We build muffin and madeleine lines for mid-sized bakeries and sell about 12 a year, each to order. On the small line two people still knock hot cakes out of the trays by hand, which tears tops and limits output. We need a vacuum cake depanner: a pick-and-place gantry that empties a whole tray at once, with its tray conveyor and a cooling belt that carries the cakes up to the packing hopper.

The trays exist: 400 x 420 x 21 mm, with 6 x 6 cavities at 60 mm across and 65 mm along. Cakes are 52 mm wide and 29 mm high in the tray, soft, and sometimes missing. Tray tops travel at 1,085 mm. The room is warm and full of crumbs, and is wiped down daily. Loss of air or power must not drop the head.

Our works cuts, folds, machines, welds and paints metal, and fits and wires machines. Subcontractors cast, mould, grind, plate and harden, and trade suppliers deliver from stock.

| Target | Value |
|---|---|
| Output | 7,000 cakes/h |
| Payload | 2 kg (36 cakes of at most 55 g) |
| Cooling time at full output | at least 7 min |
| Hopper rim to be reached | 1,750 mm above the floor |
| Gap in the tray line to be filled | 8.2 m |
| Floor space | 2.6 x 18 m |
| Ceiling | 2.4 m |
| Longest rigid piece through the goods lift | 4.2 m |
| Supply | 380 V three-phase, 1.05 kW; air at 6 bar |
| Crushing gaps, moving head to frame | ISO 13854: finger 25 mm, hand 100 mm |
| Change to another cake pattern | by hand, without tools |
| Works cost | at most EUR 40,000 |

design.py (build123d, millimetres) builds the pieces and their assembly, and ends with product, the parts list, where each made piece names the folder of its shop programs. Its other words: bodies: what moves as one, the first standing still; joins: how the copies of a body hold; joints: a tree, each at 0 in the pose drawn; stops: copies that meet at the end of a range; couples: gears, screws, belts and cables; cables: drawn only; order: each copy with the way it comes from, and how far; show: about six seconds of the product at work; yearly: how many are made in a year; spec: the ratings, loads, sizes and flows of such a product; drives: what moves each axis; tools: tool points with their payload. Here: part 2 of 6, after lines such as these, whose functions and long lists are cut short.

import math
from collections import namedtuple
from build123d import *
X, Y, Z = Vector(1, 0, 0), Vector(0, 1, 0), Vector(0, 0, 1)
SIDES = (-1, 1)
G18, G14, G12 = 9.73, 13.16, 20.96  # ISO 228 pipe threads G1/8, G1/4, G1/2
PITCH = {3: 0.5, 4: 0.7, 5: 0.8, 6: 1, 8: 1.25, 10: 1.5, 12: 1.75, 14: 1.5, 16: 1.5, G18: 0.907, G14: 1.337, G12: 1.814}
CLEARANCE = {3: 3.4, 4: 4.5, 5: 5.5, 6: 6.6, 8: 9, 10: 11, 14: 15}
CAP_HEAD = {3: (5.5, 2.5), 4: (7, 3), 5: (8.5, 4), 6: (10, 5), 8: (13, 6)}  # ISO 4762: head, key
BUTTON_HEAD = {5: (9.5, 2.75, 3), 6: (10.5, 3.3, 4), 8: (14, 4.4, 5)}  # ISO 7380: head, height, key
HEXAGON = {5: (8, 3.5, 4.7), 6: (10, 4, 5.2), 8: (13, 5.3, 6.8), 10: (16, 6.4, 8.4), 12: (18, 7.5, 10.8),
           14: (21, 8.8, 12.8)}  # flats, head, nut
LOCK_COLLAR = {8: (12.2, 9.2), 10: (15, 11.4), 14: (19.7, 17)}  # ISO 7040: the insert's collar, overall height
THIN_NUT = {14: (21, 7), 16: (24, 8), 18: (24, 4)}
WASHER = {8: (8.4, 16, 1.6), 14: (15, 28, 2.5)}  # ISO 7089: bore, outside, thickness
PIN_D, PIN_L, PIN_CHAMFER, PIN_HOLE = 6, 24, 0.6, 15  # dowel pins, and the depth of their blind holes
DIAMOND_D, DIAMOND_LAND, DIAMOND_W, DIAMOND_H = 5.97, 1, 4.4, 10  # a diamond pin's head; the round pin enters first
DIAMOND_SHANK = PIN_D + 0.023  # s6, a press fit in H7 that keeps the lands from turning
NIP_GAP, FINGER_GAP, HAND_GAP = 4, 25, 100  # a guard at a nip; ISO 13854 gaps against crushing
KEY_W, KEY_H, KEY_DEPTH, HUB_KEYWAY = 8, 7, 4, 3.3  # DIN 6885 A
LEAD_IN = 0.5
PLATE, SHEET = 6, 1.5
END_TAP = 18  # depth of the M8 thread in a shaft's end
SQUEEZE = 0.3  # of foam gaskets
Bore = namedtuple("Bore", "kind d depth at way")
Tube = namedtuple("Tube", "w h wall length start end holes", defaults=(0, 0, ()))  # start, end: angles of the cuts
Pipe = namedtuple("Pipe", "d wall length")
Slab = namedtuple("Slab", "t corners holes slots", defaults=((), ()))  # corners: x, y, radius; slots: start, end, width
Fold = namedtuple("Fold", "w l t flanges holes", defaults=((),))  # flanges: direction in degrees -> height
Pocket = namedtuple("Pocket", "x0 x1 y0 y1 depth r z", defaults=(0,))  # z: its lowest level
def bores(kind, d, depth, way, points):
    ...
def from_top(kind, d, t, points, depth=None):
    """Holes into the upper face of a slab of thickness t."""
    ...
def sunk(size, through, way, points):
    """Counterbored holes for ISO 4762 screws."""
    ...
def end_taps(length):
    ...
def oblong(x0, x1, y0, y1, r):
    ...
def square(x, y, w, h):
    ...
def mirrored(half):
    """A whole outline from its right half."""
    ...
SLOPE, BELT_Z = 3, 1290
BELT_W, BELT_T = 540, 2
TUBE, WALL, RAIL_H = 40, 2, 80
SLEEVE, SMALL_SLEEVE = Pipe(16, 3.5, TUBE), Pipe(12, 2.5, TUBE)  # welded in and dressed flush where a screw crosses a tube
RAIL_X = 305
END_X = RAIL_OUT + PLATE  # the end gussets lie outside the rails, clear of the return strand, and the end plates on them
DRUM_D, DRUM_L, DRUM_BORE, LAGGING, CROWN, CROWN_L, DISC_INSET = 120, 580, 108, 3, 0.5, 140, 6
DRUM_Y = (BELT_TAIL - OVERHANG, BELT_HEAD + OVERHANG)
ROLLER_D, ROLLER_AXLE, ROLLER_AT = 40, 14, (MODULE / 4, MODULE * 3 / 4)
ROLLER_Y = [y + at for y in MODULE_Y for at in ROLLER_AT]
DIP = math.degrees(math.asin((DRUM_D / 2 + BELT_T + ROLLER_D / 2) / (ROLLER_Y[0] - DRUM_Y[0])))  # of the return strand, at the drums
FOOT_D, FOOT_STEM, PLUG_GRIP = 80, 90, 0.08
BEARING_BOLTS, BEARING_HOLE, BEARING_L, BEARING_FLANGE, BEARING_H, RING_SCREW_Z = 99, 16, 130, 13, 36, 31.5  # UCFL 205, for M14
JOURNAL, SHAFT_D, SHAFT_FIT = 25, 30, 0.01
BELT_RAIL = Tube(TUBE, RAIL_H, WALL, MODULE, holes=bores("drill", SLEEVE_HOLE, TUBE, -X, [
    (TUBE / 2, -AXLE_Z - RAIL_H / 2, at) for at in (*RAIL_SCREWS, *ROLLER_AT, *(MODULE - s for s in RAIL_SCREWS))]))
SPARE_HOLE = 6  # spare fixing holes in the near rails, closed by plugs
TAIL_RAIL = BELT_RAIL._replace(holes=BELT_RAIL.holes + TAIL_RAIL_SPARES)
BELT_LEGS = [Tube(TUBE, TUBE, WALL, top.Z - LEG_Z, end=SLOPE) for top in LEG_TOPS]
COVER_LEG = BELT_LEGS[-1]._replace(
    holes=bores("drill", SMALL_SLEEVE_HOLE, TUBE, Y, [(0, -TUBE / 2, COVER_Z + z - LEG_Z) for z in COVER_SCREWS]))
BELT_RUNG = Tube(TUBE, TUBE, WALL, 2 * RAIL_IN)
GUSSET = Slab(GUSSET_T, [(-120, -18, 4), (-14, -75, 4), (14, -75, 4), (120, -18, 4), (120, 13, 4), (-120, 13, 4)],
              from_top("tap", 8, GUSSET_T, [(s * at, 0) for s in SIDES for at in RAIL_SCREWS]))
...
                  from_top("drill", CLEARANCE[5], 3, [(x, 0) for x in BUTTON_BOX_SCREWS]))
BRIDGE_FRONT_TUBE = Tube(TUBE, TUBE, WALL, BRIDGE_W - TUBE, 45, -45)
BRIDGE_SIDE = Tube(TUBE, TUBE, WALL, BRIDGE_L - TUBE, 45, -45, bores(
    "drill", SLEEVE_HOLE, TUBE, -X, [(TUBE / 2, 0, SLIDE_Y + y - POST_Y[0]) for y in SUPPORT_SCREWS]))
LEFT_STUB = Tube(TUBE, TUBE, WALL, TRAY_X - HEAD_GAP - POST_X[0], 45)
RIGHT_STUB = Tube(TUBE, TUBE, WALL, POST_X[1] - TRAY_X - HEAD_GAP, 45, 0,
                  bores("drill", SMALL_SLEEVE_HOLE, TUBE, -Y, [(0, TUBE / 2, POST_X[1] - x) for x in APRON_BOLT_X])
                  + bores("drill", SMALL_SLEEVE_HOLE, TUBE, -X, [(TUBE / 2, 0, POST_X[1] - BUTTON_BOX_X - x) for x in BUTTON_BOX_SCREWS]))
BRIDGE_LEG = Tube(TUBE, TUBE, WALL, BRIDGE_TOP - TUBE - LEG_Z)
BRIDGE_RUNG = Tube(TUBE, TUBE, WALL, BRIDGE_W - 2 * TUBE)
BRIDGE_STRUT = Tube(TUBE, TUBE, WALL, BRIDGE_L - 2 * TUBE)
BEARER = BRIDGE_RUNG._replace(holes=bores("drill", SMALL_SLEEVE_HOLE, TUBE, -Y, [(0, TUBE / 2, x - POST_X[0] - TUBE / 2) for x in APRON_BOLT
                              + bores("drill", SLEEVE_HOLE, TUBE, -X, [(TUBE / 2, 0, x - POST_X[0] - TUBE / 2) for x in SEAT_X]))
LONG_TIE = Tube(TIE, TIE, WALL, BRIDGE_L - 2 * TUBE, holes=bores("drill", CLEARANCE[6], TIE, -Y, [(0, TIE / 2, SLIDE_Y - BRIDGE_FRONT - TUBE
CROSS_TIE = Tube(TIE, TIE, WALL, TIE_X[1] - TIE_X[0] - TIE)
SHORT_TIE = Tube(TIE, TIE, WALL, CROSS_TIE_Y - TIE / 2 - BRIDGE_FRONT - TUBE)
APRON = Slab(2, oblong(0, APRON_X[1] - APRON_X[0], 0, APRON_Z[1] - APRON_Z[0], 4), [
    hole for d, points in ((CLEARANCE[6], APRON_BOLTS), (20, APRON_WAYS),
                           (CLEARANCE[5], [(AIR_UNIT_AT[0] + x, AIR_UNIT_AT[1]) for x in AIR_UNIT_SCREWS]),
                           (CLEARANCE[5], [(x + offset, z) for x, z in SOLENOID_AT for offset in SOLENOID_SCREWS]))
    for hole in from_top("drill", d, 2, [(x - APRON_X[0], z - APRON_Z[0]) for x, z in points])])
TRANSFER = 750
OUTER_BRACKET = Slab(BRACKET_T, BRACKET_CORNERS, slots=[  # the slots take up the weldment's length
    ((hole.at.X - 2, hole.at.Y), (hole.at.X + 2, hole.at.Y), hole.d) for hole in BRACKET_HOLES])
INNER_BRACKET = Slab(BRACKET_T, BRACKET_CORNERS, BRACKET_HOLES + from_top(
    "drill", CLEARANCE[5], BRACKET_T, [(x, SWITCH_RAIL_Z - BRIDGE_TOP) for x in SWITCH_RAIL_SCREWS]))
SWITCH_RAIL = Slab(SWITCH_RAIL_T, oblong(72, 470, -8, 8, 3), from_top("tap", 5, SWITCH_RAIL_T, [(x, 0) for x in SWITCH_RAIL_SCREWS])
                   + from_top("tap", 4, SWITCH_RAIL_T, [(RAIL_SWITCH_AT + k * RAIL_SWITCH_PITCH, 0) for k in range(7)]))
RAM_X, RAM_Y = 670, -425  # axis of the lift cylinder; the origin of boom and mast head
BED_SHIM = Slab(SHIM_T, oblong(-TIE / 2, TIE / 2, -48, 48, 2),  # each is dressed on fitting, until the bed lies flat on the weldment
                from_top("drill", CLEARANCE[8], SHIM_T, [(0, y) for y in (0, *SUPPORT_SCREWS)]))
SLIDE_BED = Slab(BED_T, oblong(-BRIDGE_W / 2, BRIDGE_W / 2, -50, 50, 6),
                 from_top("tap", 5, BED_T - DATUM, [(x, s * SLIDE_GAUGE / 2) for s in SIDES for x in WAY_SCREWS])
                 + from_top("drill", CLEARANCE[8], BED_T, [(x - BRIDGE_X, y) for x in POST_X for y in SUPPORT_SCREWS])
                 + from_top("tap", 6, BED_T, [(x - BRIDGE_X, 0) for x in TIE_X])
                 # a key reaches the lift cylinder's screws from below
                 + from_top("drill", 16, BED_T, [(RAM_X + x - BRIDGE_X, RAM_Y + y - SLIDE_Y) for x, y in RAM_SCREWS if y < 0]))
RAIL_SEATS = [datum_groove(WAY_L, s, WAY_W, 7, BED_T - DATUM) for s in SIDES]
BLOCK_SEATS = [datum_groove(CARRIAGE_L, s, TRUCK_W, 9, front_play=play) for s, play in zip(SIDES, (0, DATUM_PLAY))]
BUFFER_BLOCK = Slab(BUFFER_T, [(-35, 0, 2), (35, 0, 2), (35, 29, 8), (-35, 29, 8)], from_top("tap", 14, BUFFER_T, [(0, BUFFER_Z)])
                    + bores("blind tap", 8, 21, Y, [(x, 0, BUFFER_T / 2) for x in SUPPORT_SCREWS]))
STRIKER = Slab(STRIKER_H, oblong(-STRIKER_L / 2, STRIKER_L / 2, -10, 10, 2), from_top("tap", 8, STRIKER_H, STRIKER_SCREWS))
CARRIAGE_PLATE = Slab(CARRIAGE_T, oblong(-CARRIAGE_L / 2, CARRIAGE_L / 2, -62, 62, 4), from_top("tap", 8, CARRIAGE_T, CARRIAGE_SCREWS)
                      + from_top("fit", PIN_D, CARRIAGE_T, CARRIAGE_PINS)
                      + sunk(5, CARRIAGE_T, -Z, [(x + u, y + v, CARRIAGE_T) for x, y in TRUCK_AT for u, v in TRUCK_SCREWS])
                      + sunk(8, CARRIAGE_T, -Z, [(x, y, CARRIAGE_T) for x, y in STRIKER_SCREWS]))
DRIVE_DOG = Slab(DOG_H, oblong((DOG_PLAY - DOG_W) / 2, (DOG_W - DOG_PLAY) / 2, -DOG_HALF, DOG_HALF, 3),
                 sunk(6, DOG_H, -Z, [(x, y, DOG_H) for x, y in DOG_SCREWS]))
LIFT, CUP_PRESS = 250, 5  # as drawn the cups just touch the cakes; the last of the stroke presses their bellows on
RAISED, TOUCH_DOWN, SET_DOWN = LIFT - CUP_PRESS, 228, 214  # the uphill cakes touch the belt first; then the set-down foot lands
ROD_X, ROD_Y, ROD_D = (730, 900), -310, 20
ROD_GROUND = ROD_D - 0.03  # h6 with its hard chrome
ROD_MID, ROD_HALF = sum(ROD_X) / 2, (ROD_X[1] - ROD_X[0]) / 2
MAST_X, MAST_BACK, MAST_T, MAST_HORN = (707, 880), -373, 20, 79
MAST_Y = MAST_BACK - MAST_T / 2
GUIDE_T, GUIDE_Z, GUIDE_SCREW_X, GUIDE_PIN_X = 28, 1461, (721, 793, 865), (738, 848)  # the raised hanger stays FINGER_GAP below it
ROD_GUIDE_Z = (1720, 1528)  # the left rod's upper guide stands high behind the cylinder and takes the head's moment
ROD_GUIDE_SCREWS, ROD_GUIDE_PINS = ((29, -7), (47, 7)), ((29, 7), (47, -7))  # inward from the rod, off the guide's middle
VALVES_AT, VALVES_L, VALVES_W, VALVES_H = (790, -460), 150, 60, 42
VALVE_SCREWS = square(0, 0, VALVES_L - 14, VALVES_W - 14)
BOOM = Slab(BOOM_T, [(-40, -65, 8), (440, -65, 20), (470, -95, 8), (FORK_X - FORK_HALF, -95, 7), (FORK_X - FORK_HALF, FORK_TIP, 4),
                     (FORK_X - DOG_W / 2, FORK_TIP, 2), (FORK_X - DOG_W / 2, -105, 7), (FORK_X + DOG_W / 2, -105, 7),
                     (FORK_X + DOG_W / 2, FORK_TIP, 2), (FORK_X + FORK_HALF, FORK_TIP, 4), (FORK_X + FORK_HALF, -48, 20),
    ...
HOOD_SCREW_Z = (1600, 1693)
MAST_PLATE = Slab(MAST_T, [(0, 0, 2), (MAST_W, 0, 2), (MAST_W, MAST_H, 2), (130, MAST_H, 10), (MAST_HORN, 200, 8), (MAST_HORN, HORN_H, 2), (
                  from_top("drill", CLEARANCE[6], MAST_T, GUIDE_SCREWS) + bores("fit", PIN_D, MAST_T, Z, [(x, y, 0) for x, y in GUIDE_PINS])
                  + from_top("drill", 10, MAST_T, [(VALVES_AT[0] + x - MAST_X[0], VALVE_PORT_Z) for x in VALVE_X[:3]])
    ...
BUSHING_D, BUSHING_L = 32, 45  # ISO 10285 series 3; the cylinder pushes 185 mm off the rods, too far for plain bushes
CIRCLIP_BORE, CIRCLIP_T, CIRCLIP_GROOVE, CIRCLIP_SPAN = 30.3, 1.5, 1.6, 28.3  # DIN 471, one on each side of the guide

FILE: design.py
ROD_AT = [(s * ROD_HALF, 0) for s in SIDES]
GUIDE_FRONT = MAST_BACK - ROD_Y
GUIDE_PLATE = Slab(GUIDE_T, [(MAST_X[0] - ROD_MID, GUIDE_FRONT, 2), (MAST_X[1] - ROD_MID, GUIDE_FRONT, 2), (108, -12, 22), (108, 23, 22),
                             (60, 23, 22), (40, -20, 12), (-40, -20, 12), (-60, 23, 22), (MAST_X[0] - ROD_MID, 23, 22)],
                   from_top("fit", BUSHING_D, GUIDE_T, ROD_AT)
                   + bores("blind tap", 6, 17, Y, [(x - ROD_MID, GUIDE_FRONT, GUIDE_T / 2) for x in GUIDE_SCREW_X])
                   + bores("blind fit", PIN_D, PIN_HOLE, Y, [(x - ROD_MID, GUIDE_FRONT, GUIDE_T / 2) for x in GUIDE_PIN_X]))
ROD_GUIDE = Slab(GUIDE_T, [(-56, GUIDE_FRONT, 2), (-20, GUIDE_FRONT, 2), (23, -12, 22), (23, 23, 22), (-20, 23, 22), (-56, -35, 10)],
                 from_top("fit", BUSHING_D, GUIDE_T, [(0, 0)])
                 + bores("blind tap", 6, 17, Y, [(-inward, GUIDE_FRONT, GUIDE_T / 2 + off) for inward, off in ROD_GUIDE_SCREWS])
                 + bores("blind fit", PIN_D, PIN_HOLE, Y, [(-inward, GUIDE_FRONT, GUIDE_T / 2 + off) for inward, off in ROD_GUIDE_PINS]))
COLLAR_D, COLLAR_H, PAD_T = 36, 14, 4
PAD_BORE = ROD_D - 0.6
BUFFER_PAD = Pipe(COLLAR_D - 2, (COLLAR_D - 2 - PAD_BORE) / 2, PAD_T)
PAD_Z = [z + GUIDE_T + 20 for z in ROD_GUIDE_Z]  # the collars catch the uncoupled head; the coupling sets its depth, 5 mm either way
COLLAR_RIM = [(COLLAR_D / 2, COLLAR_H), (COLLAR_D / 2, 0)]
COLLAR_SCREW = bores("tap", 6, 9, -X, [(COLLAR_D / 2, 0, COLLAR_H / 2)])
YOKE_Z, YOKE_T, YOKE_HALF, YOKE_ARM = 1816, 40, 35.5, (708, 773)
SHEAVE_Z, SHEAVE_D, SHEAVE_W, SHEAVES, GROOVE_R = 1828, 70, 22, 5, 6
ROD_TOP, AIR_Y, AIR_Z = 1844, -22, 26
HOOD_H, HOOD_D, HOOD_FRONT = 210, (70, 90), -38
YOKE_ROD = (ROD_X[0] - RAM_X, ROD_Y - RAM_Y)
MAST_HEAD = Slab(YOKE_T, [(-YOKE_HALF, HOOD_FRONT, 3), (YOKE_HALF, HOOD_FRONT, 3), (YOKE_HALF, 36, 10), (YOKE_ARM[1] - RAM_X, 92, 8),
                          (YOKE_ARM[1] - RAM_X, 137, 8), (YOKE_ARM[0] - RAM_X, 137, 8), (YOKE_ARM[0] - RAM_X, 98, 10), (-YOKE_HALF, 36, 8)],
                 bores("blind tap", 16, 25, Z, [(0, 0, 0)]) + bores("fit", ROD_D, ROD_TOP - YOKE_Z, Z, [(*YOKE_ROD, 0)])
                 + bores("drill", 8.2, YOKE_ARM[1] - YOKE_ARM[0], -X, [(YOKE_ARM[1] - RAM_X, YOKE_ROD[1], SHEAVE_Z - YOKE_Z)])
                 + bores("drill", 8.2, 2 * YOKE_HALF, X, [(-YOKE_HALF, AIR_Y, AIR_Z)])
                 + [Bore("blind tap", G14, 12, Vector(s * YOKE_HALF, AIR_Y, AIR_Z), X * -s) for s in SIDES])
HOOD_Y, HOOD_Z = RAM_Y + HOOD_FRONT - SHEET, YOKE_Z - CUP_PRESS - FINGER_GAP - HOOD_H / 2  # the cover stands still, on the mast plate
MAST_COVER = Fold(2 * (YOKE_HALF + SHEET), HOOD_H, SHEET, {180: HOOD_D[0], 0: HOOD_D[1]},
                  bores("drill", CLEARANCE[5], SHEET, -X, [(YOKE_HALF + SHEET, HOOD_Z - z, MAST_Y - HOOD_Y) for z in HOOD_SCREW_Z]))
ROD_CAP_T, ROD_CAP_DROP, ROD_CAP_RISE = 28, 42, 30
ROD_CAP = Slab(ROD_CAP_T, [(-16, -ROD_CAP_DROP, 3), (16, -ROD_CAP_DROP, 3), (21, -10, 20), (21, ROD_CAP_RISE, 20),
                           (-21, ROD_CAP_RISE, 20), (-21, -10, 20)],
               from_top("drill", 8.2, ROD_CAP_T, [(0, 0)])
               + bores("fit", ROD_D, ROD_CAP_DROP + ROD_TOP - SHEAVE_Z, Y, [(0, -ROD_CAP_DROP, ROD_CAP_T / 2)]))
SHEAVE_AXLE_L, SHEAVE_PLAY = ROD_X[1] - ROD_CAP_T / 2 - YOKE_ARM[1], 0.2
SHEAVE_RIM = [(SHEAVE_D / 2, SHEAVE_W / 2), (SHEAVE_D / 2, -SHEAVE_W / 2)]
SHEAVE_X = [YOKE_ARM[1] + (k + 0.5) * SHEAVE_AXLE_L / SHEAVES for k in range(SHEAVES)]
VALVE_COVER = Slab(3, oblong(-VALVES_L / 2 - 3, VALVES_L / 2 + 3, -VALVES_W / 2 - 2, VALVES_W / 2 + 2, 4),
                   from_top("drill", CLEARANCE[5], 3, VALVE_SCREWS))

# ---------------------------------------------------------------- vacuum head
CUP_D, CUP_H, STEM_HEX, STEM_COLLAR, NIPPLE_D, NIPPLE_L, STEM_BORE, ORIFICE, ORIFICE_L = 30, 31, 13, 5, 7, 6, 4, 2, 4
STEM_RELIEF, STEM_NECK, STEM_THREAD = 1.5, 8.2, 7.5
STEM_TIP = -STEM_COLLAR - NIPPLE_L
BARB_D, BARB_NECK = 8.4, 3
STEM_NIPPLE = [(NIPPLE_D / 2 - 0.6, STEM_TIP), (BARB_D / 2, STEM_TIP + 2), (BARB_D / 2, -STEM_COLLAR - BARB_NECK),
               (NIPPLE_D / 2, -STEM_COLLAR - BARB_NECK), (NIPPLE_D / 2, -STEM_COLLAR)]
STEM_STUD = [(G18 / 2 - 0.8, STEM_THREAD), (G18 / 2, STEM_THREAD - 0.8), (G18 / 2, STEM_RELIEF), (STEM_NECK / 2, STEM_RELIEF), (STEM_NECK / 2, 0)]
FORMAT_Z, FORMAT_T, GASKET_T = CAKE_Z + CAKE_H + CUP_H + STEM_COLLAR, 8, 3
BOX_W, BOX_L, BOX_H, BOX_WALL, BOX_ROOF, BOX_PAD = 370, 395, 30, 16, 4, 20
BOX_Z = FORMAT_Z + FORMAT_T + GASKET_T * (1 - SQUEEZE)
BOX_TOP = BOX_Z + BOX_H
BOX_CORNERS = oblong(-BOX_W / 2, BOX_W / 2, -BOX_L / 2, BOX_L / 2, 16)
ROOM_X, ROOM_Y = BOX_W / 2 - BOX_WALL, BOX_L / 2 - BOX_WALL
KNOB_AT, DOWEL_AT = square(0, 0, BOX_W - BOX_WALL, 220), [(s * (BOX_W - BOX_WALL) / 2, 30) for s in SIDES]
EJECTOR_AT, EJECTOR_INLET, VACUUM_SWITCH_AT, BLOW_OFF_AT = ((-5, 5), (50, 5)), 34, (-50, 5), (-50, -35)
# The format plate slides in on two ledges, up to their stops; its knobs then draw it up onto the dowels
LEDGE_T, LEDGE_H, LEDGE_LIP, LEDGE_STOP, LEDGE_DROP, PLATE_PLAY, DOWEL_GRIP = 2, 46, 14, 28, 7, 0.3, 4
LEDGE_SCREWS, LEDGE_SCREW_Z = (-150, 0, 150), 18
LEDGE_Z = FORMAT_Z - LEDGE_DROP - LEDGE_T + LEDGE_H / 2
LEFT_LEDGE, RIGHT_LEDGE = (Fold(LEDGE_H, BOX_L + LEDGE_T, LEDGE_T, {0: LEDGE_LIP, 180 - 90 * s: LEDGE_STOP}, from_top(
    "drill", CLEARANCE[5], LEDGE_T, [(LEDGE_Z - BOX_Z - LEDGE_SCREW_Z, -s * (y + LEDGE_T / 2)) for y in LEDGE_SCREWS])) for s in SIDES)
HANGER_T, HANGER_SEAT, HANGER_SCREWS = 20, 4, [(-40, 8), (40, 8), (-40, 85), (10, 85)]
VACUUM_BOX = Slab(BOX_H, BOX_CORNERS, from_top("drill", CLEARANCE[6], BOX_H, KNOB_AT) + from_top("tap", G12, BOX_H, EJECTOR_AT, BOX_PAD)
                  + from_top("tap", G18, BOX_H, [VACUUM_SWITCH_AT], BOX_PAD) + from_top("fit", PIN_D, BOX_H, DOWEL_AT)
                  + from_top("tap", G14, BOX_H, [BLOW_OFF_AT], BOX_PAD)
                  + [Bore("blind tap", 5, 10, Vector(s * BOX_W / 2, y, LEDGE_SCREW_Z), X * -s) for s in SIDES for y in LEDGE_SCREWS]
                  + from_top("blind tap", 6, BOX_H, [(ROD_MID - TRAY_X + x, ROD_Y - HEAD_Y + y) for x, y in HANGER_SCREWS], 13))
BOX_POCKETS = [Pocket(-ROOM_X, ROOM_X, -ROOM_Y, ROOM_Y, BOX_H - BOX_PAD, 11), Pocket(-ROOM_X, -78, -ROOM_Y, ROOM_Y, BOX_H - BOX_ROOF, 11),
               Pocket(78, ROOM_X, -ROOM_Y, ROOM_Y, BOX_H - BOX_ROOF, 11), Pocket(-70, 70, 30, ROOM_Y, BOX_H - BOX_ROOF, 11)]
FORMAT_PLATE = Slab(FORMAT_T, oblong(PLATE_PLAY - BOX_W / 2, BOX_W / 2 - PLATE_PLAY, PLATE_PLAY - BOX_L / 2, BOX_L / 2 - PLATE_PLAY, 16),
                    from_top("tap", G18, FORMAT_T, CAVITIES) + from_top("tap", 6, FORMAT_T, KNOB_AT)
                    + from_top("drill", PIN_D + 0.2, FORMAT_T, DOWEL_AT))
# The set-down stop: over the belt a screwed foot on the hanger lands on the belt's rail, with the uphill bellows 13 mm into their
# stroke of 20 and the downhill cakes 5 mm over the belt. Over the trays it passes down beside the conveyor.
LANDING_X, LANDING_D, LANDING_H, LANDING_TAP, LANDING_L = RAIL_X + TRANSFER, 25, 25, 10, 130
LANDING_Z = BELT_Z + (ROD_Y + LANDING_D / 2) * math.tan(math.radians(SLOPE)) - SET_DOWN
HANGER_TIP = LANDING_X - ROD_MID + 16
HANGER = Slab(HANGER_T, [(-106, -21, 18), (HANGER_TIP, -21, 12), (HANGER_TIP, 16, 12), (108, 16, 18), (24, 100, 14), (-54, 100, 14), (-106, 18, 18)],
              from_top("tap", 10, HANGER_T, [(LANDING_X - ROD_MID, 0)])
              + from_top("fit", ROD_D, HANGER_T, ROD_AT, HANGER_SEAT) + sunk(8, HANGER_T, Z, [(x, y, 0) for x, y in ROD_AT])
              + sunk(6, HANGER_T, -Z, [(x, y, HANGER_T) for x, y in HANGER_SCREWS]))
ROD_Z = BOX_TOP + HANGER_T - HANGER_SEAT
ROD_L = ROD_TOP - ROD_Z
ROD_CROSS_HOLE = bores("drill", 8.4, ROD_D, -X, [(ROD_D / 2, 0, SHEAVE_Z - ROD_Z)])

# ---------------------------------------------------------------- control cabinet
CABINET_GAP, CABINET_BOLT_D = 8, 100  # spacers stand it off its legs, this far from its back
CABINET_X = TRAY_X + TRAY_RAIL_X + TUBE / 2 + CABINET_GAP + CABINET_W / 2
CABINET_Y, CABINET_Z = TRAY_LEG_Y[2] - CABINET_BOLT_D, CABINET_TOP - CABINET_H / 2
CABINET = Location(Plane((CABINET_X, CABINET_Y, CABINET_Z), x_dir=X, z_dir=Y))  # x to the right, y down, z toward the door
CABINET_POST_X = CABINET_X + CABINET_W / 2 + CABINET_GAP + TUBE / 2
CABINET_RUNG = Tube(TUBE, TUBE, WALL, CABINET_W + 2 * CABINET_GAP)  # it ties the post to the conveyor's leg
CABINET_SPACER, CABINET_WASHER = Pipe(20, 5.5, CABINET_GAP), Pipe(24, 7.8, 2)
FIELD_D = (9, 3, 3, 7, 6, 5, 9, 4, 3, 4, 5, 3, 6, 6, 6, 9)  # the cable in each gland; the last four: three stop stations, the mains
GLAND_X, GLAND_Z = [-310 + 29 * k for k in range(len(FIELD_D) - 4)] + [270 + 30 * k for k in range(4)], 110
GLAND_SIZES = [12 if d < 6 else 16 for d in FIELD_D]
GLANDS = {12: (15, 16.7, 22, 6.5), 16: (19, 21.2, 25, 10)}  # flats, cap, height, largest cable
STANDOFFS, STANDOFF_H, STANDOFF_TAP = square(0, 0, 700, 400), 12, 10.5
DOOR_D, DOOR_RIM, DOOR_SEAL = 20, 25, 6  # the door's foamed seal lies on a lip round the opening
HINGE_X, HINGE_Y, HINGE_Z, HINGE_PIN = CABINET_W / 2 + 6, (-160, 180), CABINET_D - DOOR_D / 2, 15
DOOR_STOP_Z = 750  # clear of the buttons and of the door's earth stud
DOOR_STOP = Slab(PLATE, oblong(CABINET_X + HINGE_X + DOOR_D / 2 - CABINET_POST_X, TUBE / 2, 0, 150, 3))  # the door meets it at 90 degrees
ISOLATOR_AT, BUTTON_AT = (-200, 42), (-200, 148)  # y, z in the outer wall
PUSH_AT = ((-135, 148), (-85, 148))  # reset, start
VENT_W, VENT_HOLE, VENT_SCREWS, FAN_DEPTH = 120, 92, square(0, 0, 100, 100), 28
FAN_AT, EARTH_AT, OUTLET_AT = Vector(190, CABINET_H / 2, GLAND_Z), Vector(-360, CABINET_H / 2, 50), Vector(-50, -160, CABINET_D)
BOND_AT, HINGE_EARTH_AT = Vector(-360, CABINET_H / 2, 150), Vector(340, CABINET_H / 2, 160)
DOOR_EARTH_AT = Vector(340, 170, CABINET_D)
EARTH_TAB = Slab(3, oblong(-12, 12, -18, 12, 2), from_top("drill", CLEARANCE[6], 3, [(0, 0)]))
EARTH_WASHER_T, LUG_T, LUG_L, PLUG_D = 0.7, 1, 22, 66
CABINET_HOLES = [
    *[Bore("drill", size + 0.5, SHEET, Vector(x, CABINET_H / 2, GLAND_Z), -Y) for x, size in zip(GLAND_X, GLAND_SIZES)],
    Bore("drill", VENT_HOLE, SHEET, FAN_AT, -Y), *bores("drill", CLEARANCE[6], SHEET, -Y, (EARTH_AT, BOND_AT, HINGE_EARTH_AT)),
    *bores("drill", CLEARANCE[4], SHEET, -Y, [FAN_AT + (x, 0, z) for x, z in VENT_SCREWS]),
    *bores("drill", 22.5, SHEET, -X, [(CABINET_W / 2, *at) for at in (ISOLATOR_AT, BUTTON_AT, *PUSH_AT)]),
    *[Bore("drill", CLEARANCE[8], SHEET, Vector(s * CABINET_W / 2, CABINET_Z - z, CABINET_BOLT_D), X * -s) for s in SIDES for z in CABINET_BOLT_Z]]
DOOR_HOLES = [Bore("drill", CLEARANCE[6], SHEET, DOOR_EARTH_AT, -Z), Bore("drill", VENT_HOLE, SHEET, OUTLET_AT, -Z),
              *bores("drill", CLEARANCE[4], SHEET, -Z, [OUTLET_AT + at for at in VENT_SCREWS])]
DIN_Y, DIN_L, DIN_SCREWS = (-120, 70), 680, (-330, 330)  # EN 60715 rail, 35 x 7.5
CHASSIS_T, CHASSIS_HOLE = 3, 7  # ISO 273 coarse for M6, over the enclosure's welded studs
CHASSIS = Slab(CHASSIS_T, oblong(-365, 365, -215, 215, 6), from_top("drill", CHASSIS_HOLE, CHASSIS_T, STANDOFFS)
               + from_top("drill", CLEARANCE[5], CHASSIS_T, [(x, y) for y in DIN_Y for x in DIN_SCREWS]))
DIN_Z = STANDOFF_H + CHASSIS_T
Device = namedtuple("Device", "w h depth rail places")
DEVICES = {
    "Breaker": Device(54, 84, 70, 0, (285, 225)),
    "Contactor": Device(45, 78, 86, 0, (150, 95)),
    "Inverter": Device(72, 142, 130, 0, (0, -100)),
    "Power supply": Device(40, 124, 114, 0, (-220,)),
    "PLC": Device(150, 90, 76, 1, (140,)),
    "Safety relay": Device(23, 100, 114, 1, (270,)),
    "Terminal strip": Device(340, 56, 42, 1, (-150,)),
}


# ================================================================ features
def outline(corners, plane=Plane.XY):
    """A polygon whose corners are (x, y) or (x, y, radius)."""
    with BuildSketch(plane, mode=Mode.PRIVATE) as sketch:
        Polygon(*[c[:2] for c in corners], align=None)
        for x, y, r in (c for c in corners if len(c) == 3):
            fillet(sketch.vertices().sort_by_distance((x, y, 0))[0], r)
    return sketch.sketch


def spin(profile, mode=Mode.ADD):
    """Revolves (radius, z) corners about the z axis."""
    revolve(outline(profile, Plane.XZ), Axis.Z, mode=mode)


def block(x0, x1, y0, y1, z0, z1, r=0, mode=Mode.ADD):
    corners = [c if r else c[:2] for c in oblong(x0, x1, y0, y1, r)]
    extrude(outline(corners, Plane.XY.offset(z0)), z1 - z0, dir=Z, mode=mode)


def boss(d, length, way, *starts, mode=Mode.ADD):
    with Locations(*[Plane(start, z_dir=way) for start in starts]):
        Cylinder(d / 2, length, align=(Align.CENTER, Align.CENTER, Align.MIN), mode=mode)


def hexagon(flats, z0, z1, mode=Mode.ADD):
    with BuildSketch(Plane.XY.offset(z0), mode=Mode.PRIVATE) as sketch:
        RegularPolygon(flats / 2, 6, major_radius=False)
    extrude(sketch.sketch, z1 - z0, mode=mode)


def core(hole):
    """Diameter and depth of the drill that goes before a tap."""
    return round(hole.d - PITCH[hole.d] + 0.01, 1), hole.depth + (3 * PITCH[hole.d] if hole.kind == "blind tap" else 0)


def drill(holes):
    upright = dict(align=(Align.CENTER, Align.CENTER, Align.MIN), mode=Mode.SUBTRACT)
    for size in dict.fromkeys(hole[:3] for hole in holes):
        alike = [hole for hole in holes if hole[:3] == size]
        kind, d, depth = size
        with Locations(*[Plane(hole.at, z_dir=hole.way) for hole in alike]):
            Cylinder(d / 2, depth, **upright)
            if "fit" in kind:
                Cone(d / 2 + LEAD_IN, d / 2, LEAD_IN, **upright)
            if kind == "blind tap":
                d, depth = core(alike[0])
                Cylinder(d / 2, depth, **upright)
            if "blind" in kind:
                with Locations((0, 0, depth)):
                    Cone(d / 2, 0, 0.3 * d, **upright)


def keyed_bore(d, z0, z1):
    boss(d, z1 - z0, Z, (0, 0, z0), mode=Mode.SUBTRACT)
    block(0, d / 2 + HUB_KEYWAY, -KEY_W / 2, KEY_W / 2, z0, z1, mode=Mode.SUBTRACT)


def chamfered(d, z0, z1, c=1):
    return [(0, z0), (d / 2 - c, z0), (d / 2, z0 + c), (d / 2, z1 - c), (d / 2 - c, z1), (0, z1)]


def loop_pins(radius, teeth, centres, pitch):
    """The pins of a chain round two equal wheels, at x = 0 and x = centres."""
    straight = [(k * pitch, s * radius) for s in SIDES for k in range(round(centres / pitch) + 1)]
    turns = [2 * math.pi * k / teeth for k in range(1, teeth // 2)]
    return straight + [(x + s * radius * math.sin(a), radius * math.cos(a)) for s, x in zip(SIDES, (0, centres)) for a in turns]


def loop_strand(radius, centres, height, z):
    with BuildSketch(Plane.XY.offset(z), mode=Mode.PRIVATE) as sketch:
        with Locations((centres / 2, 0)):
            SlotCenterToCenter(centres, 2 * radius + height)
            SlotCenterToCenter(centres, 2 * radius - height, mode=Mode.SUBTRACT)
    return sketch.sketch


# ================================================================ families of pieces
def sawn(tube):
    """Box tube along z; a slanted cut moves along z with y."""
    with BuildPart() as part:
        with BuildSketch(Plane.XY.offset(-tube.h)):
            RectangleRounded(tube.w, tube.h, 1.5 * tube.wall)
            RectangleRounded(tube.w - 2 * tube.wall, tube.h - 2 * tube.wall, 0.5 * tube.wall, mode=Mode.SUBTRACT)
        extrude(amount=tube.length + 2 * tube.h)
        split(bisect_by=Plane((0, 0, 0), z_dir=Z.rotate(Axis.X, tube.start)), keep=Keep.TOP)
        split(bisect_by=Plane((0, 0, tube.length), z_dir=Z.rotate(Axis.X, tube.end)), keep=Keep.BOTTOM)
        drill(tube.holes)
    return part.part


def piped(pipe):
    with BuildPart() as part:
        with BuildSketch():
            Circle(pipe.d / 2)
            Circle(pipe.d / 2 - pipe.wall, mode=Mode.SUBTRACT)
        extrude(amount=pipe.length)
    return part.part


def plate(slab, pockets=()):
    """An outline on z = 0 with its holes, slots and pockets."""
    with BuildPart() as part:
        extrude(outline(slab.corners), slab.t, dir=Z)
        for start, end, width in slab.slots:
            with BuildSketch():
                SlotCenterPoint((Vector(start) + end) / 2, end, width)
            extrude(amount=slab.t, mode=Mode.SUBTRACT)
        for p in pockets:
            block(p.x0, p.x1, p.y0, p.y1, p.z, p.z + p.depth, p.r, Mode.SUBTRACT)
        drill(slab.holes)
    return part.part


def floor_of(fold):
    """How far the flat floor of a folded piece reaches toward 0, 90, 180 and 270 degrees."""
    return {a: (fold.l if a % 180 else fold.w) / 2 - 2 * fold.t * (a in fold.flanges) for a in (0, 90, 180, 270)}


def folded(fold):
    """A floor on z = 0 with flanges bent up on a radius of one thickness."""
    t, reach = fold.t, floor_of(fold)
    with BuildPart() as part:
        block(-reach[180], reach[0], -reach[270], reach[90], 0, t)
        for angle, height in fold.flanges.items():
            out, run = X.rotate(Axis.Z, angle), X.rotate(Axis.Z, angle - 90)
            before, after = reach[(angle + 90) % 360], reach[(angle - 90) % 360]
            with BuildSketch(Plane(out * reach[angle] - run * before + Z * 2 * t, x_dir=out, z_dir=run)):
                Circle(2 * t)
                Circle(t, mode=Mode.SUBTRACT)
                Rectangle(2 * t, 2 * t, align=(Align.MIN, Align.MAX), mode=Mode.INTERSECT)
                with Locations((t, 0)):
                    Rectangle(t, height - 2 * t, align=Align.MIN)
            extrude(amount=before + after)
        drill(fold.holes)
    return part.part


def journal(shaft, end):
    """One end of a shaft, from its tip to the body, as (radius, distance from the middle)."""
    r, tip = (JOURNAL - SHAFT_FIT) / 2, shaft.half + shaft.journals[end]
    return [(r - 1, tip), (r, tip - 1), (r, shaft.half), (SHAFT_D / 2 - LEAD_IN, shaft.half), (SHAFT_D / 2, shaft.half - LEAD_IN)]


def stepped(shaft, holes=()):
    with BuildPart() as part:
        low, high = [(r, -z) for r, z in journal(shaft, 0)], journal(shaft, 1)[::-1]
        spin([(0, low[0][1]), *low, *high, (0, high[-1][1])])
        for middle, length, d in shaft.keyways:
            with BuildSketch(Plane((d / 2 - KEY_DEPTH, 0, middle), x_dir=Z, z_dir=X)):
                SlotOverall(length, KEY_W)
            extrude(amount=KEY_H, mode=Mode.SUBTRACT)
        drill(holes)
    return part.part


def eased_bore(d, z0, z1):
    return [(d / 2 + LEAD_IN, z0), (d / 2, z0 + LEAD_IN), (d / 2, z1 - LEAD_IN), (d / 2 + LEAD_IN, z1)]


# ================================================================ made pieces
def make_belt_rail():
    return sawn(BELT_RAIL)


def make_belt_rung():
    return sawn(BELT_RUNG)


def make_lower_rail():
    return sawn(LOWER_RAIL)


def make_lower_leg():
    return sawn(LOWER_LEG)


def make_tray_rail():
    return sawn(TRAY_RAIL)


def make_tray_leg():
    return sawn(TRAY_LEG)


def make_tray_rung():
    return sawn(TRAY_RUNG)


def make_cabinet_leg():
    return sawn(CABINET_LEG)


def make_cabinet_post():
    return sawn(CABINET_POST)


def make_cover_leg():
    return sawn(COVER_LEG)


def make_tail_rail():
    return sawn(TAIL_RAIL)


def make_clamp_rail():
    return sawn(CLAMP_RAIL)


def make_cabinet_rung():
    return sawn(CABINET_RUNG)


def make_cross_member():
    return sawn(CROSS_MEMBER)


def make_bridge_front_tube():
    return sawn(BRIDGE_FRONT_TUBE)


def make_bridge_side():
    return sawn(BRIDGE_SIDE)


def make_left_stub():
    return sawn(LEFT_STUB)


def make_right_stub():
    return sawn(RIGHT_STUB)


def make_bridge_leg():
    return sawn(BRIDGE_LEG)


def make_bridge_rung():
    return sawn(BRIDGE_RUNG)


def make_bridge_strut():
    return sawn(BRIDGE_STRUT)


def make_bearer():
    return sawn(BEARER)


def make_long_tie():
    return sawn(LONG_TIE)


def make_cross_tie():
    return sawn(CROSS_TIE)


def make_short_tie():
    return sawn(SHORT_TIE)


def make_drive_shell():
    return piped(DRIVE_SHELL)


def make_guard_spacer():
    return piped(GUARD_SPACER)


def make_sleeve():
    return piped(SLEEVE)


def make_short_sleeve():
    return piped(SHORT_SLEEVE)


def make_rod_sleeve():
    return piped(ROD_SLEEVE)


def make_small_sleeve():
    return piped(SMALL_SLEEVE)


def make_arm_spacer():
    return piped(ARM_SPACER)


def make_cabinet_spacer():
    return piped(CABINET_SPACER)


def make_buffer_pad():
    return piped(BUFFER_PAD)


def make_gusset():
    return plate(GUSSET)


def make_end_gusset():
    return plate(END_GUSSET)


def make_drum_plate():
    return plate(DRUM_PLATE)


def make_drive_plate():
    return plate(DRIVE_PLATE)


def make_take_up_lug():
    return plate(TAKE_UP_LUG)


def make_thrust_block():
    return plate(THRUST_BLOCK)


def make_leg_strap():
    return plate(LEG_STRAP)


def make_leg_cap():
    return plate(LEG_CAP)


def make_edge_cover():
    return plate(EDGE_COVER)


def make_cover_back():
    return plate(COVER_BACK)


def make_spindle_block():
    return plate(SPINDLE_BLOCK)

def make_sprocket_plate():
    return plate(SPROCKET_PLATE)


def make_motor_plate():
    return plate(MOTOR_PLATE)


def make_torque_arm():
    return plate(TORQUE_ARM)


def make_idler_plate():
    return plate(IDLER_PLATE)


def make_deck():
    return plate(DECK)


def make_bulkhead():
    return plate(BULKHEAD)


def make_splice_plate():
    return plate(SPLICE_PLATE)


def make_seat_lug():
    return plate(SEAT_LUG)


def make_clamp_plate():
    return plate(CLAMP_PLATE)


def make_button_tab():
    return plate(BUTTON_TAB)


def make_bed_shim():
    return plate(BED_SHIM)


def make_hold_down():
    return plate(HOLD_DOWN)


def make_stop_bracket():
    return plate(STOP_BRACKET)


def make_stop_finger():
    return plate(STOP_FINGER)


def make_sensor_tab():
    return plate(SENSOR_TAB)


def make_apron():
    return plate(APRON)


def make_outer_bracket():
    return plate(OUTER_BRACKET)


def make_inner_bracket():
    return plate(INNER_BRACKET)


def make_switch_rail():
    return plate(SWITCH_RAIL)


def make_slide_bed():
    return plate(SLIDE_BED, RAIL_SEATS)


def make_buffer_block():
    return plate(BUFFER_BLOCK)


def make_striker():
    return plate(STRIKER)


def make_carriage_plate():
    return plate(CARRIAGE_PLATE, BLOCK_SEATS)


def make_tail_plate():
    return plate(TAIL_PLATE)


def make_earth_tab():
    return plate(EARTH_TAB)


def make_door_stop():
    return plate(DOOR_STOP)


def make_drive_dog():
    return plate(DRIVE_DOG)


def make_boom():
    return plate(BOOM)


def make_mast_plate():
    return plate(MAST_PLATE)


def make_guide_plate():
    return plate(GUIDE_PLATE)


def make_rod_guide():
    return plate(ROD_GUIDE)


def make_mast_head():
    return plate(MAST_HEAD)


def make_rod_cap():
    return plate(ROD_CAP)


def make_valve_cover():
    return plate(VALVE_COVER)


def make_format_plate():
    return plate(FORMAT_PLATE)


def make_hanger():
    return plate(HANGER)


def make_chassis():
    return plate(CHASSIS)


def make_bed_panel():
    return folded(BED_PANEL)


def make_chain_guard():
    return folded(CHAIN_GUARD)


def make_drum_guard():
    return folded(DRUM_GUARD)


def make_band_guard():
    return folded(BAND_GUARD)


def make_drive_cover():
    return folded(DRIVE_COVER)


def make_mast_cover():
    return folded(MAST_COVER)


def make_chute():
    return folded(CHUTE)


def make_nip_hood():
    return folded(NIP_HOOD)


def make_left_ledge():
    return folded(LEFT_LEDGE)


def make_right_ledge():
    return folded(RIGHT_LEDGE)


def make_tail_shaft():
    return stepped(TAIL_SHAFT)


def make_drum_shaft():
    return stepped(DRUM_SHAFT)


def make_idler_shaft():
    return stepped(IDLER_SHAFT)


def make_belt_leg(k):
    return sawn(BELT_LEGS[k])


def make_vacuum_box():
    return plate(VACUUM_BOX, BOX_POCKETS)


def make_feed_shaft():
    return stepped(FEED_SHAFT, FEED_SHAFT_TAP)


def make_runner():
    with BuildPart() as part:
        block(-RUNNER_W / 2, RUNNER_W / 2, -RUNNER_H / 2, RUNNER_H / 2, 0, TRAY_RAIL_L)
    return part.part


def make_nip_bar():
    with BuildPart() as part:
        Box(NIP_BAR_T, NIP_BAR_H, 2 * END_X)
        drill(NIP_BAR_TAPS)
    return part.part


def make_tail_shell():
    with BuildPart() as part:
        spin([(DRUM_BORE / 2, 0), *DRUM_CROWN, (DRUM_BORE / 2, DRUM_L)])
    return part.part


def make_drum_disc():
    with BuildPart() as part:
        with BuildSketch():
            Circle(DISC_D / 2)
            Circle(DISC_BORE / 2, mode=Mode.SUBTRACT)
            with Locations((DISC_VENT, 0)):
                Circle(PLATE / 2, mode=Mode.SUBTRACT)  # vent for welding
        extrude(amount=PLATE)
    return part.part


def make_cloth_spindle():
    with BuildPart() as part:
        spin([(0, -SPINDLE_HALF), *[(r, -z) for r, z in SPINDLE_END], *SPINDLE_END[::-1], (0, SPINDLE_HALF)])
    return part.part


def make_band_sprocket():
    gullet = outline(GULLET)
    with BuildPart() as part:
        spin(SPROCKET_BLANK + eased_bore(SHAFT_D, 0, SPROCKET_L))
        with BuildSketch():
            with PolarLocations(0, BAND_TEETH):
                add(gullet)
        extrude(amount=SPROCKET_W, mode=Mode.SUBTRACT)
        keyed_bore(SHAFT_D, 0, SPROCKET_L)
        drill(SPROCKET_SCREW)
    return part.part


def make_lift_rod():
    with BuildPart() as part:
        spin(chamfered(ROD_GROUND, 0, ROD_L))
        drill(end_taps(ROD_L)[:1] + ROD_CROSS_HOLE)
    return part.part


def make_sheave_axle():
    with BuildPart() as part:
        spin(chamfered(ROD_D - SHEAVE_PLAY, 0, SHEAVE_AXLE_L))
        drill(end_taps(SHEAVE_AXLE_L))
    return part.part


def make_hose_sheave():
    with BuildPart() as part:
        spin(SHEAVE_RIM + eased_bore(ROD_D, -SHEAVE_W / 2, SHEAVE_W / 2))
        Torus(SHEAVE_D / 2, GROOVE_R, mode=Mode.SUBTRACT)
    return part.part


def make_stop_collar():
    with BuildPart() as part:
        spin(COLLAR_RIM + eased_bore(ROD_D, 0, COLLAR_H))
        drill(COLLAR_SCREW)
    return part.part


def make_gasket():
    with BuildPart() as part:
        extrude(outline(BOX_CORNERS), GASKET_T)
        block(*BOX_POCKETS[0][:4], 0, GASKET_T, BOX_POCKETS[0].r, Mode.SUBTRACT)
        drill(from_top("drill", CLEARANCE[6], GASKET_T, KNOB_AT + DOWEL_AT))
    return part.part


def make_cup_stem():
    """G1/8 above its hexagon; the orifice keeps the vacuum up when a cavity is empty."""
    with BuildPart() as part:
        spin([(0, STEM_TIP), *STEM_NIPPLE, *STEM_STUD[::-1], (0, STEM_THREAD)])
        hexagon(STEM_HEX, -STEM_COLLAR, 0)
        spin([(0, STEM_TIP), (ORIFICE / 2, STEM_TIP), (ORIFICE / 2, STEM_TIP + ORIFICE_L - 0.6), (STEM_BORE / 2, STEM_TIP + ORIFICE_L),
              (STEM_BORE / 2, STEM_THREAD), (0, STEM_THREAD)], Mode.SUBTRACT)
    return part.part


# ================================================================ standard parts
def make_cap_screw(d, length):
    head, key = CAP_HEAD[d]
    with BuildPart() as part:
        spin([(0, -length), (d / 2, -length), (d / 2, 0), (head / 2, 0), (head / 2, 0.9 * d), (0.45 * head, d), (0, d)])
        hexagon(key, 0.45 * d, d, Mode.SUBTRACT)
    return part.part


def make_button_screw(d, length):
    head, height, key = BUTTON_HEAD[d]
    with BuildPart() as part:
        spin([(0, -length), (d / 2, -length), (d / 2, 0), (head / 2, 0), (head / 2, 0.15 * height), (0.42 * head, 0.55 * height),
              (0.6 * key, height), (0, height)])
        hexagon(key, 0.4 * height, height, Mode.SUBTRACT)
    return part.part


def make_bolt(d, length):
    with BuildPart() as part:
        hexagon(HEXAGON[d][0], 0, HEXAGON[d][1])
        boss(d, length, -Z, (0, 0, 0))
    return part.part


def make_nut(d, size=None):
    flats, height = size or HEXAGON[d][::2]
    with BuildPart() as part:
        hexagon(flats, 0, height)
        Hole(d / 2)
    return part.part


def make_lock_nut(d):
    (flats, height), (collar, top) = HEXAGON[d][::2], LOCK_COLLAR[d]
    with BuildPart() as part:
        hexagon(flats, 0, height)
        spin([(0, height), (collar / 2, height), (0.425 * collar, top), (0, top)])
        Hole(d / 2)
    return part.part


def make_set_screw(d, length):
    with BuildPart() as part:
        spin([(0, -length), (0.4 * d, -length), (d / 2, 0.1 * d - length), (d / 2, 0), (0, 0)])
        hexagon(d / 2, -d / 2, 0, Mode.SUBTRACT)
    return part.part


FASTENERS = {
    "Gusset screw": "ISO7380 M8x50", "Drum plate screw": "ISO7380 M8x65", "Return screw": "ISO7380 M8x55",
    "Guard screw": "ISO4762 M6x55", "Block screw": "ISO7380 M8x60", "Plate bolt": "ISO7380 M8x50", "Plate nut": "ISO7040 M8",
    "Band roller screw": "ISO7380 M8x55", "Arm bolt": "ISO4017 M10x45", "Arm nut": "ISO7040 M10", "End screw": "ISO4762 M8x16",
    "Stop screw": "ISO4762 M5x45", "Finger screw": "ISO4762 M5x35", "Ring screw": "ISO4026 M6x6", "Hub screw": "ISO4026 M6x10",
    "Bearing bolt": "ISO4017 M14x40", "Bearing nut": "ISO7040 M14", "Take-up screw": f"ISO4017 M12x{TAKE_UP_L}", "Take-up nut": "ISO4032 M12",
    "Reducer screw": "ISO4762 M8x20", "Panel bolt": "ISO7380 M6x50", "Panel nut": "ISO4032 M6", "Apron screw": "ISO7380 M5x10",
    "Button box screw": "ISO4762 M5x50", "Bracket screw": "ISO7380 M6x16", "Switch rail screw": "ISO4762 M5x16",
    "Rail switch screw": "ISO4762 M4x16", "Support screw": "ISO4762 M8x80", "Striker screw": "ISO4762 M8x20",
    "Guide rail screw": "ISO4762 M5x20", "Guide block screw": "ISO4762 M5x16", "Nip guard screw": "ISO7380 M6x8",
    "Shock absorber nut": "ISO4035 M14x1.5", "Dog screw": "ISO4762 M6x25", "Boom screw": "ISO4762 M8x30",
    "Mast screw": "ISO4762 M8x30", "Guide screw": "ISO4762 M6x35", "Valve screw": "ISO4762 M5x55",
    "Regulator screw": "ISO4762 M4x40", "Collar screw": "ISO4026 M6x8", "Rod nut": "ISO4035 M16x1.5",
    "Mast cover screw": "ISO7380 M5x10", "Long axle screw": "ISO4762 M8x80", "Short axle screw": "ISO7380 M8x40",
    "Rod screw": "ISO4762 M8x20", "Hanger screw": "ISO4762 M6x25", "Cabinet bolt": "ISO7380 M8x60", "Cabinet nut": "ISO4032 M8",
    "Bearing washer": "ISO7089 M14", "Plate washer": "ISO7089 M8", "Nip bar screw": "ISO7380 M6x20", "Splice screw": "ISO7380 M8x40",
    "Seat bolt": "ISO7380 M8x60", "Clamp screw": "ISO4762 M5x45", "Button tab screw": "ISO4762 M5x12", "Tie screw": "ISO7380 M6x35",
    "Set-down screw": f"ISO4017 M10x{LANDING_L}", "Set-down nut": "ISO4032 M10",
    "Ledge screw": "ISO7380 M5x10", "Chassis screw": "ISO7380 M6x12", "DIN rail screw": "ISO7380 M5x10",
    "Vent screw": "ISO4762 M4x8", "Earth stud": "ISO4017 M6x12", "DIN rail nut": "ISO4032 M5", "Earth nut": "ISO4032 M6",
}


def make_fastener(name):
    standard, size = FASTENERS[name].split(" M")
    d, _, length = size.partition("x")
    if standard == "ISO7089":
        bore, outside, t = WASHER[int(d)]
        return piped(Pipe(outside, (outside - bore) / 2, t))
    if standard == "ISO7040":
        return make_lock_nut(int(d))
    if standard in ("ISO4032", "ISO4035"):
        return make_nut(int(d), THIN_NUT[int(d)] if standard == "ISO4035" else None)
    make = {"ISO4762": make_cap_screw, "ISO7380": make_button_screw, "ISO4017": make_bolt, "ISO4026": make_set_screw}[standard]
    return make(int(d), int(length))


def make_dowel():
    with BuildPart() as part:
        spin(chamfered(PIN_D, 0, PIN_L, PIN_CHAMFER))
    return part.part


def make_diamond_pin():
    """A head that bears only on two lands, toward +y and -y, and a round shank below z = 0."""
    with BuildPart() as part:
        spin(chamfered(DIAMOND_D, -PIN_L / 2, DIAMOND_H, PIN_CHAMFER))
        flanks = mirrored([(DIAMOND_LAND / 2, -PIN_D / 2), (DIAMOND_W / 2, 0), (DIAMOND_LAND / 2, PIN_D / 2)])
        extrude(outline(flanks), DIAMOND_H, dir=Z, mode=Mode.INTERSECT)
        spin([*chamfered(DIAMOND_SHANK, -PIN_L / 2, 0, PIN_CHAMFER)[:3], (DIAMOND_SHANK / 2, 0), (0, 0)])
    return part.part


def make_key(length):
    with BuildPart() as part:
        with BuildSketch(Plane((0, 0, 0), x_dir=Z, z_dir=X)):
            SlotOverall(length, KEY_W)
        extrude(amount=KEY_H)
    return part.part


def make_cabinet_washer():
    return piped(CABINET_WASHER)


def make_circlip():
    with BuildPart() as part:
        with BuildSketch():
            with Locations((0, -0.8)):
                Circle(CIRCLIP_BORE / 2 + 3.8)
            with Locations(*[(s * 4, CIRCLIP_BORE / 2 + 1.8) for s in SIDES]):
                Circle(3.2)
                Circle(1.25, mode=Mode.SUBTRACT)
            Circle(CIRCLIP_BORE / 2, mode=Mode.SUBTRACT)
            Rectangle(3, CIRCLIP_BORE, align=(Align.CENTER, Align.MIN), mode=Mode.SUBTRACT)
        extrude(amount=CIRCLIP_T)
    return part.part


def make_hole_plug():
    with BuildPart() as part:
        r = (SPARE_HOLE + PLUG_GRIP) / 2
        spin([(0, -5), (r - 0.5, -5), (r, -4), (r, 0), (r + 1.5, 0), (r + 1, 1), (0, 1)])
    return part.part


def make_set_down_foot():
    with BuildPart() as part:
        spin(chamfered(LANDING_D, 0, LANDING_H))
        boss(10, LANDING_TAP + 1, -Z, (0, 0, LANDING_H), mode=Mode.SUBTRACT)
    return part.part


def make_clamp_nose():
    with BuildPart() as part:
        spin(chamfered(NOSE_D, 0, NOSE_L))
        boss(5, 8, -Z, (0, 0, 0))
    return part.part


def make_end_washer():
    return piped(Pipe(32, 11.75, 3))


def make_gland(size):
    flats, cap, height, bore = GLANDS[size]
    with BuildPart() as part:
        spin([(0, -8), (size / 2, -8), (size / 2, 5.5), (cap / 2, 5.5), (cap / 2, height - 6), (0.4 * flats, height), (0, height)])
        hexagon(flats, 0, 3.5)
        Hole(bore / 2)
    return part.part


def make_grommet():
    with BuildPart() as part:
        spin([(7, -2), (13, -2), (13, 0), (10, 0), (10, APRON.t), (13, APRON.t), (13, APRON.t + 2), (7, APRON.t + 2)])
    return part.part


def make_foot():
    with BuildPart() as part:
        spin([(0, 0), (FOOT_D / 2, 0), (FOOT_D / 2, 6), (14, 16), (8, 16), (8, FOOT_STEM), (0, FOOT_STEM)])
        hexagon(22, 16, 24)
    return part.part


def make_plug(w, h, depth=12, thread=0):
    """A plug for box tube: its shank stands on z = 0."""
    with BuildPart() as part:
        block(-w / 2, w / 2, -h / 2, h / 2, -3, 0, 3)
        x, y = (w + PLUG_GRIP) / 2 - WALL, (h + PLUG_GRIP) / 2 - WALL
        block(-x, x, -y, y, 0, depth, 1.2)  # its ribs, as they lie when driven in
        if thread:
            Hole(thread / 2)
    return part.part


def make_star_knob(length):
    with BuildPart() as part:
        boss(26, 10, Z, (0, 0, 10))
        with PolarLocations(15, 6):
            Cylinder(4.5, 50, mode=Mode.SUBTRACT)
        boss(13, 10, Z, (0, 0, 0))
        boss(6, length, -Z, (0, 0, 0))
    return part.part


# ================================================================ bought conveyor units
def make_bearing_housing():
    with BuildPart() as part:
        extrude(outline([(-BEARING_L / 2, -11, 10), (0, -37, 34), (BEARING_L / 2, -11, 10), (BEARING_L / 2, 11, 10), (0, 37, 34),
                         (-BEARING_L / 2, 11, 10)]), BEARING_FLANGE)
        spin([(0, 0), (32, 0), (32, 23), (28, 27), (0, 27)])
        spin([(0, 0), (17.5, 0), (17.5, 9), (21, 9), (21, 23), (17.5, 23), (17.5, 27), (0, 27)], Mode.SUBTRACT)
        drill(from_top("drill", BEARING_HOLE, BEARING_FLANGE, [(s * BEARING_BOLTS / 2, 0) for s in SIDES]))
    return part.part


def make_bearing_ring():
    with BuildPart() as part:
        spin([(JOURNAL / 2, 2), (17, 2), (17, 9.05), (20.97, 9.05), (20.97, 22.95), (17, 22.95), (17, BEARING_H), (JOURNAL / 2, BEARING_H)])
        boss(6, 18, X, (0, 0, RING_SCREW_Z), mode=Mode.SUBTRACT)
    return part.part


def make_roller_axle(half):
    with BuildPart() as part:
        end = [(ROLLER_AXLE / 2, half), (ROLLER_AXLE / 2, half - 20.1), (9, half - 20.1), (9, half - 23), (ROLLER_AXLE / 2, half - 23)]
        spin([(0, -half), *[(r, -z) for r, z in end], *end[::-1], (0, half)])
        for s in SIDES:
            boss(8, END_TAP, Z * -s, (0, 0, s * half), mode=Mode.SUBTRACT)
    return part.part

def make_roller(half, flanges=()):
    with BuildPart() as part:
        end = [(ROLLER_D / 2, half - 5), (ROLLER_AXLE / 2 + 0.03, half - 5), (ROLLER_AXLE / 2 + 0.03, half - 20), (ROLLER_D / 2 - 2.5, half - 20)]
        spin([*end, *[(r, -z) for r, z in end[::-1]]])
        for z in flanges:
            spin([(ROLLER_D / 2 - 1, z - FLANGE_T / 2), (FLANGE_D / 2, z - FLANGE_T / 2, 2), (FLANGE_D / 2, z + FLANGE_T / 2, 2),
                  (ROLLER_D / 2 - 1, z + FLANGE_T / 2)])
    return part.part


def make_cooling_belt():
    """Over the bed, round both drums, and back over the return rollers."""
    dip = math.radians(DIP)
    with BuildPart() as part:
        with BuildSketch(Plane.YZ):
            for grow, mode in ((BELT_T, Mode.ADD), (0, Mode.SUBTRACT)):
                big, small = DRUM_D / 2 + grow, ROLLER_D / 2 + BELT_T - grow
                with BuildLine():
                    for s, drum, roller in zip(SIDES, DRUM_Y, (ROLLER_Y[0], ROLLER_Y[-1])):
                        leaves = (drum - s * big * math.sin(dip), -big * math.cos(dip))
                        meets = (roller + s * small * math.sin(dip), small * math.cos(dip))
                        ThreePointArc((drum, big), (drum + s * big, 0), leaves)
                        Line(leaves, meets)
                        RadiusArc(meets, (roller, small), -s * small)
                    Line((DRUM_Y[0], big), (DRUM_Y[1], big))
                    Line((ROLLER_Y[0], small), (ROLLER_Y[-1], small))
                make_face(mode=mode)
        extrude(amount=BELT_W / 2, both=True)
    return part.part


def make_lagging():
    with BuildPart() as part:
        spin([(DRIVE_SHELL.d / 2, 0), *DRUM_CROWN, (DRIVE_SHELL.d / 2, DRUM_L)])
    return part.part


def make_crumb_cloth():
    """Canvas that runs off the underside of its roll onto the winder."""
    with BuildPart() as part:
        with BuildSketch(Plane.YZ):
            ends = [(ROLL_AT, ROLL_D / 2), (WINDER_AT, SPINDLE_D / 2 + CLOTH_T)]
            Polygon(*[(y, z - r + 0.2) for (y, z), r in ends[::-1]], *[(y, z - r + 0.2 + CLOTH_T) for (y, z), r in ends], align=None)
            with Locations(ROLL_AT):
                Circle(ROLL_D / 2)
            with Locations(WINDER_AT):
                Circle(ends[1][1])
                Rectangle(2 * SPINDLE_D, SPINDLE_D, align=(Align.CENTER, Align.MIN), mode=Mode.SUBTRACT)
            with Locations(ROLL_AT, WINDER_AT):
                Circle(SPINDLE_D / 2, mode=Mode.SUBTRACT)
        extrude(amount=CLOTH_W / 2, both=True)
    return part.part
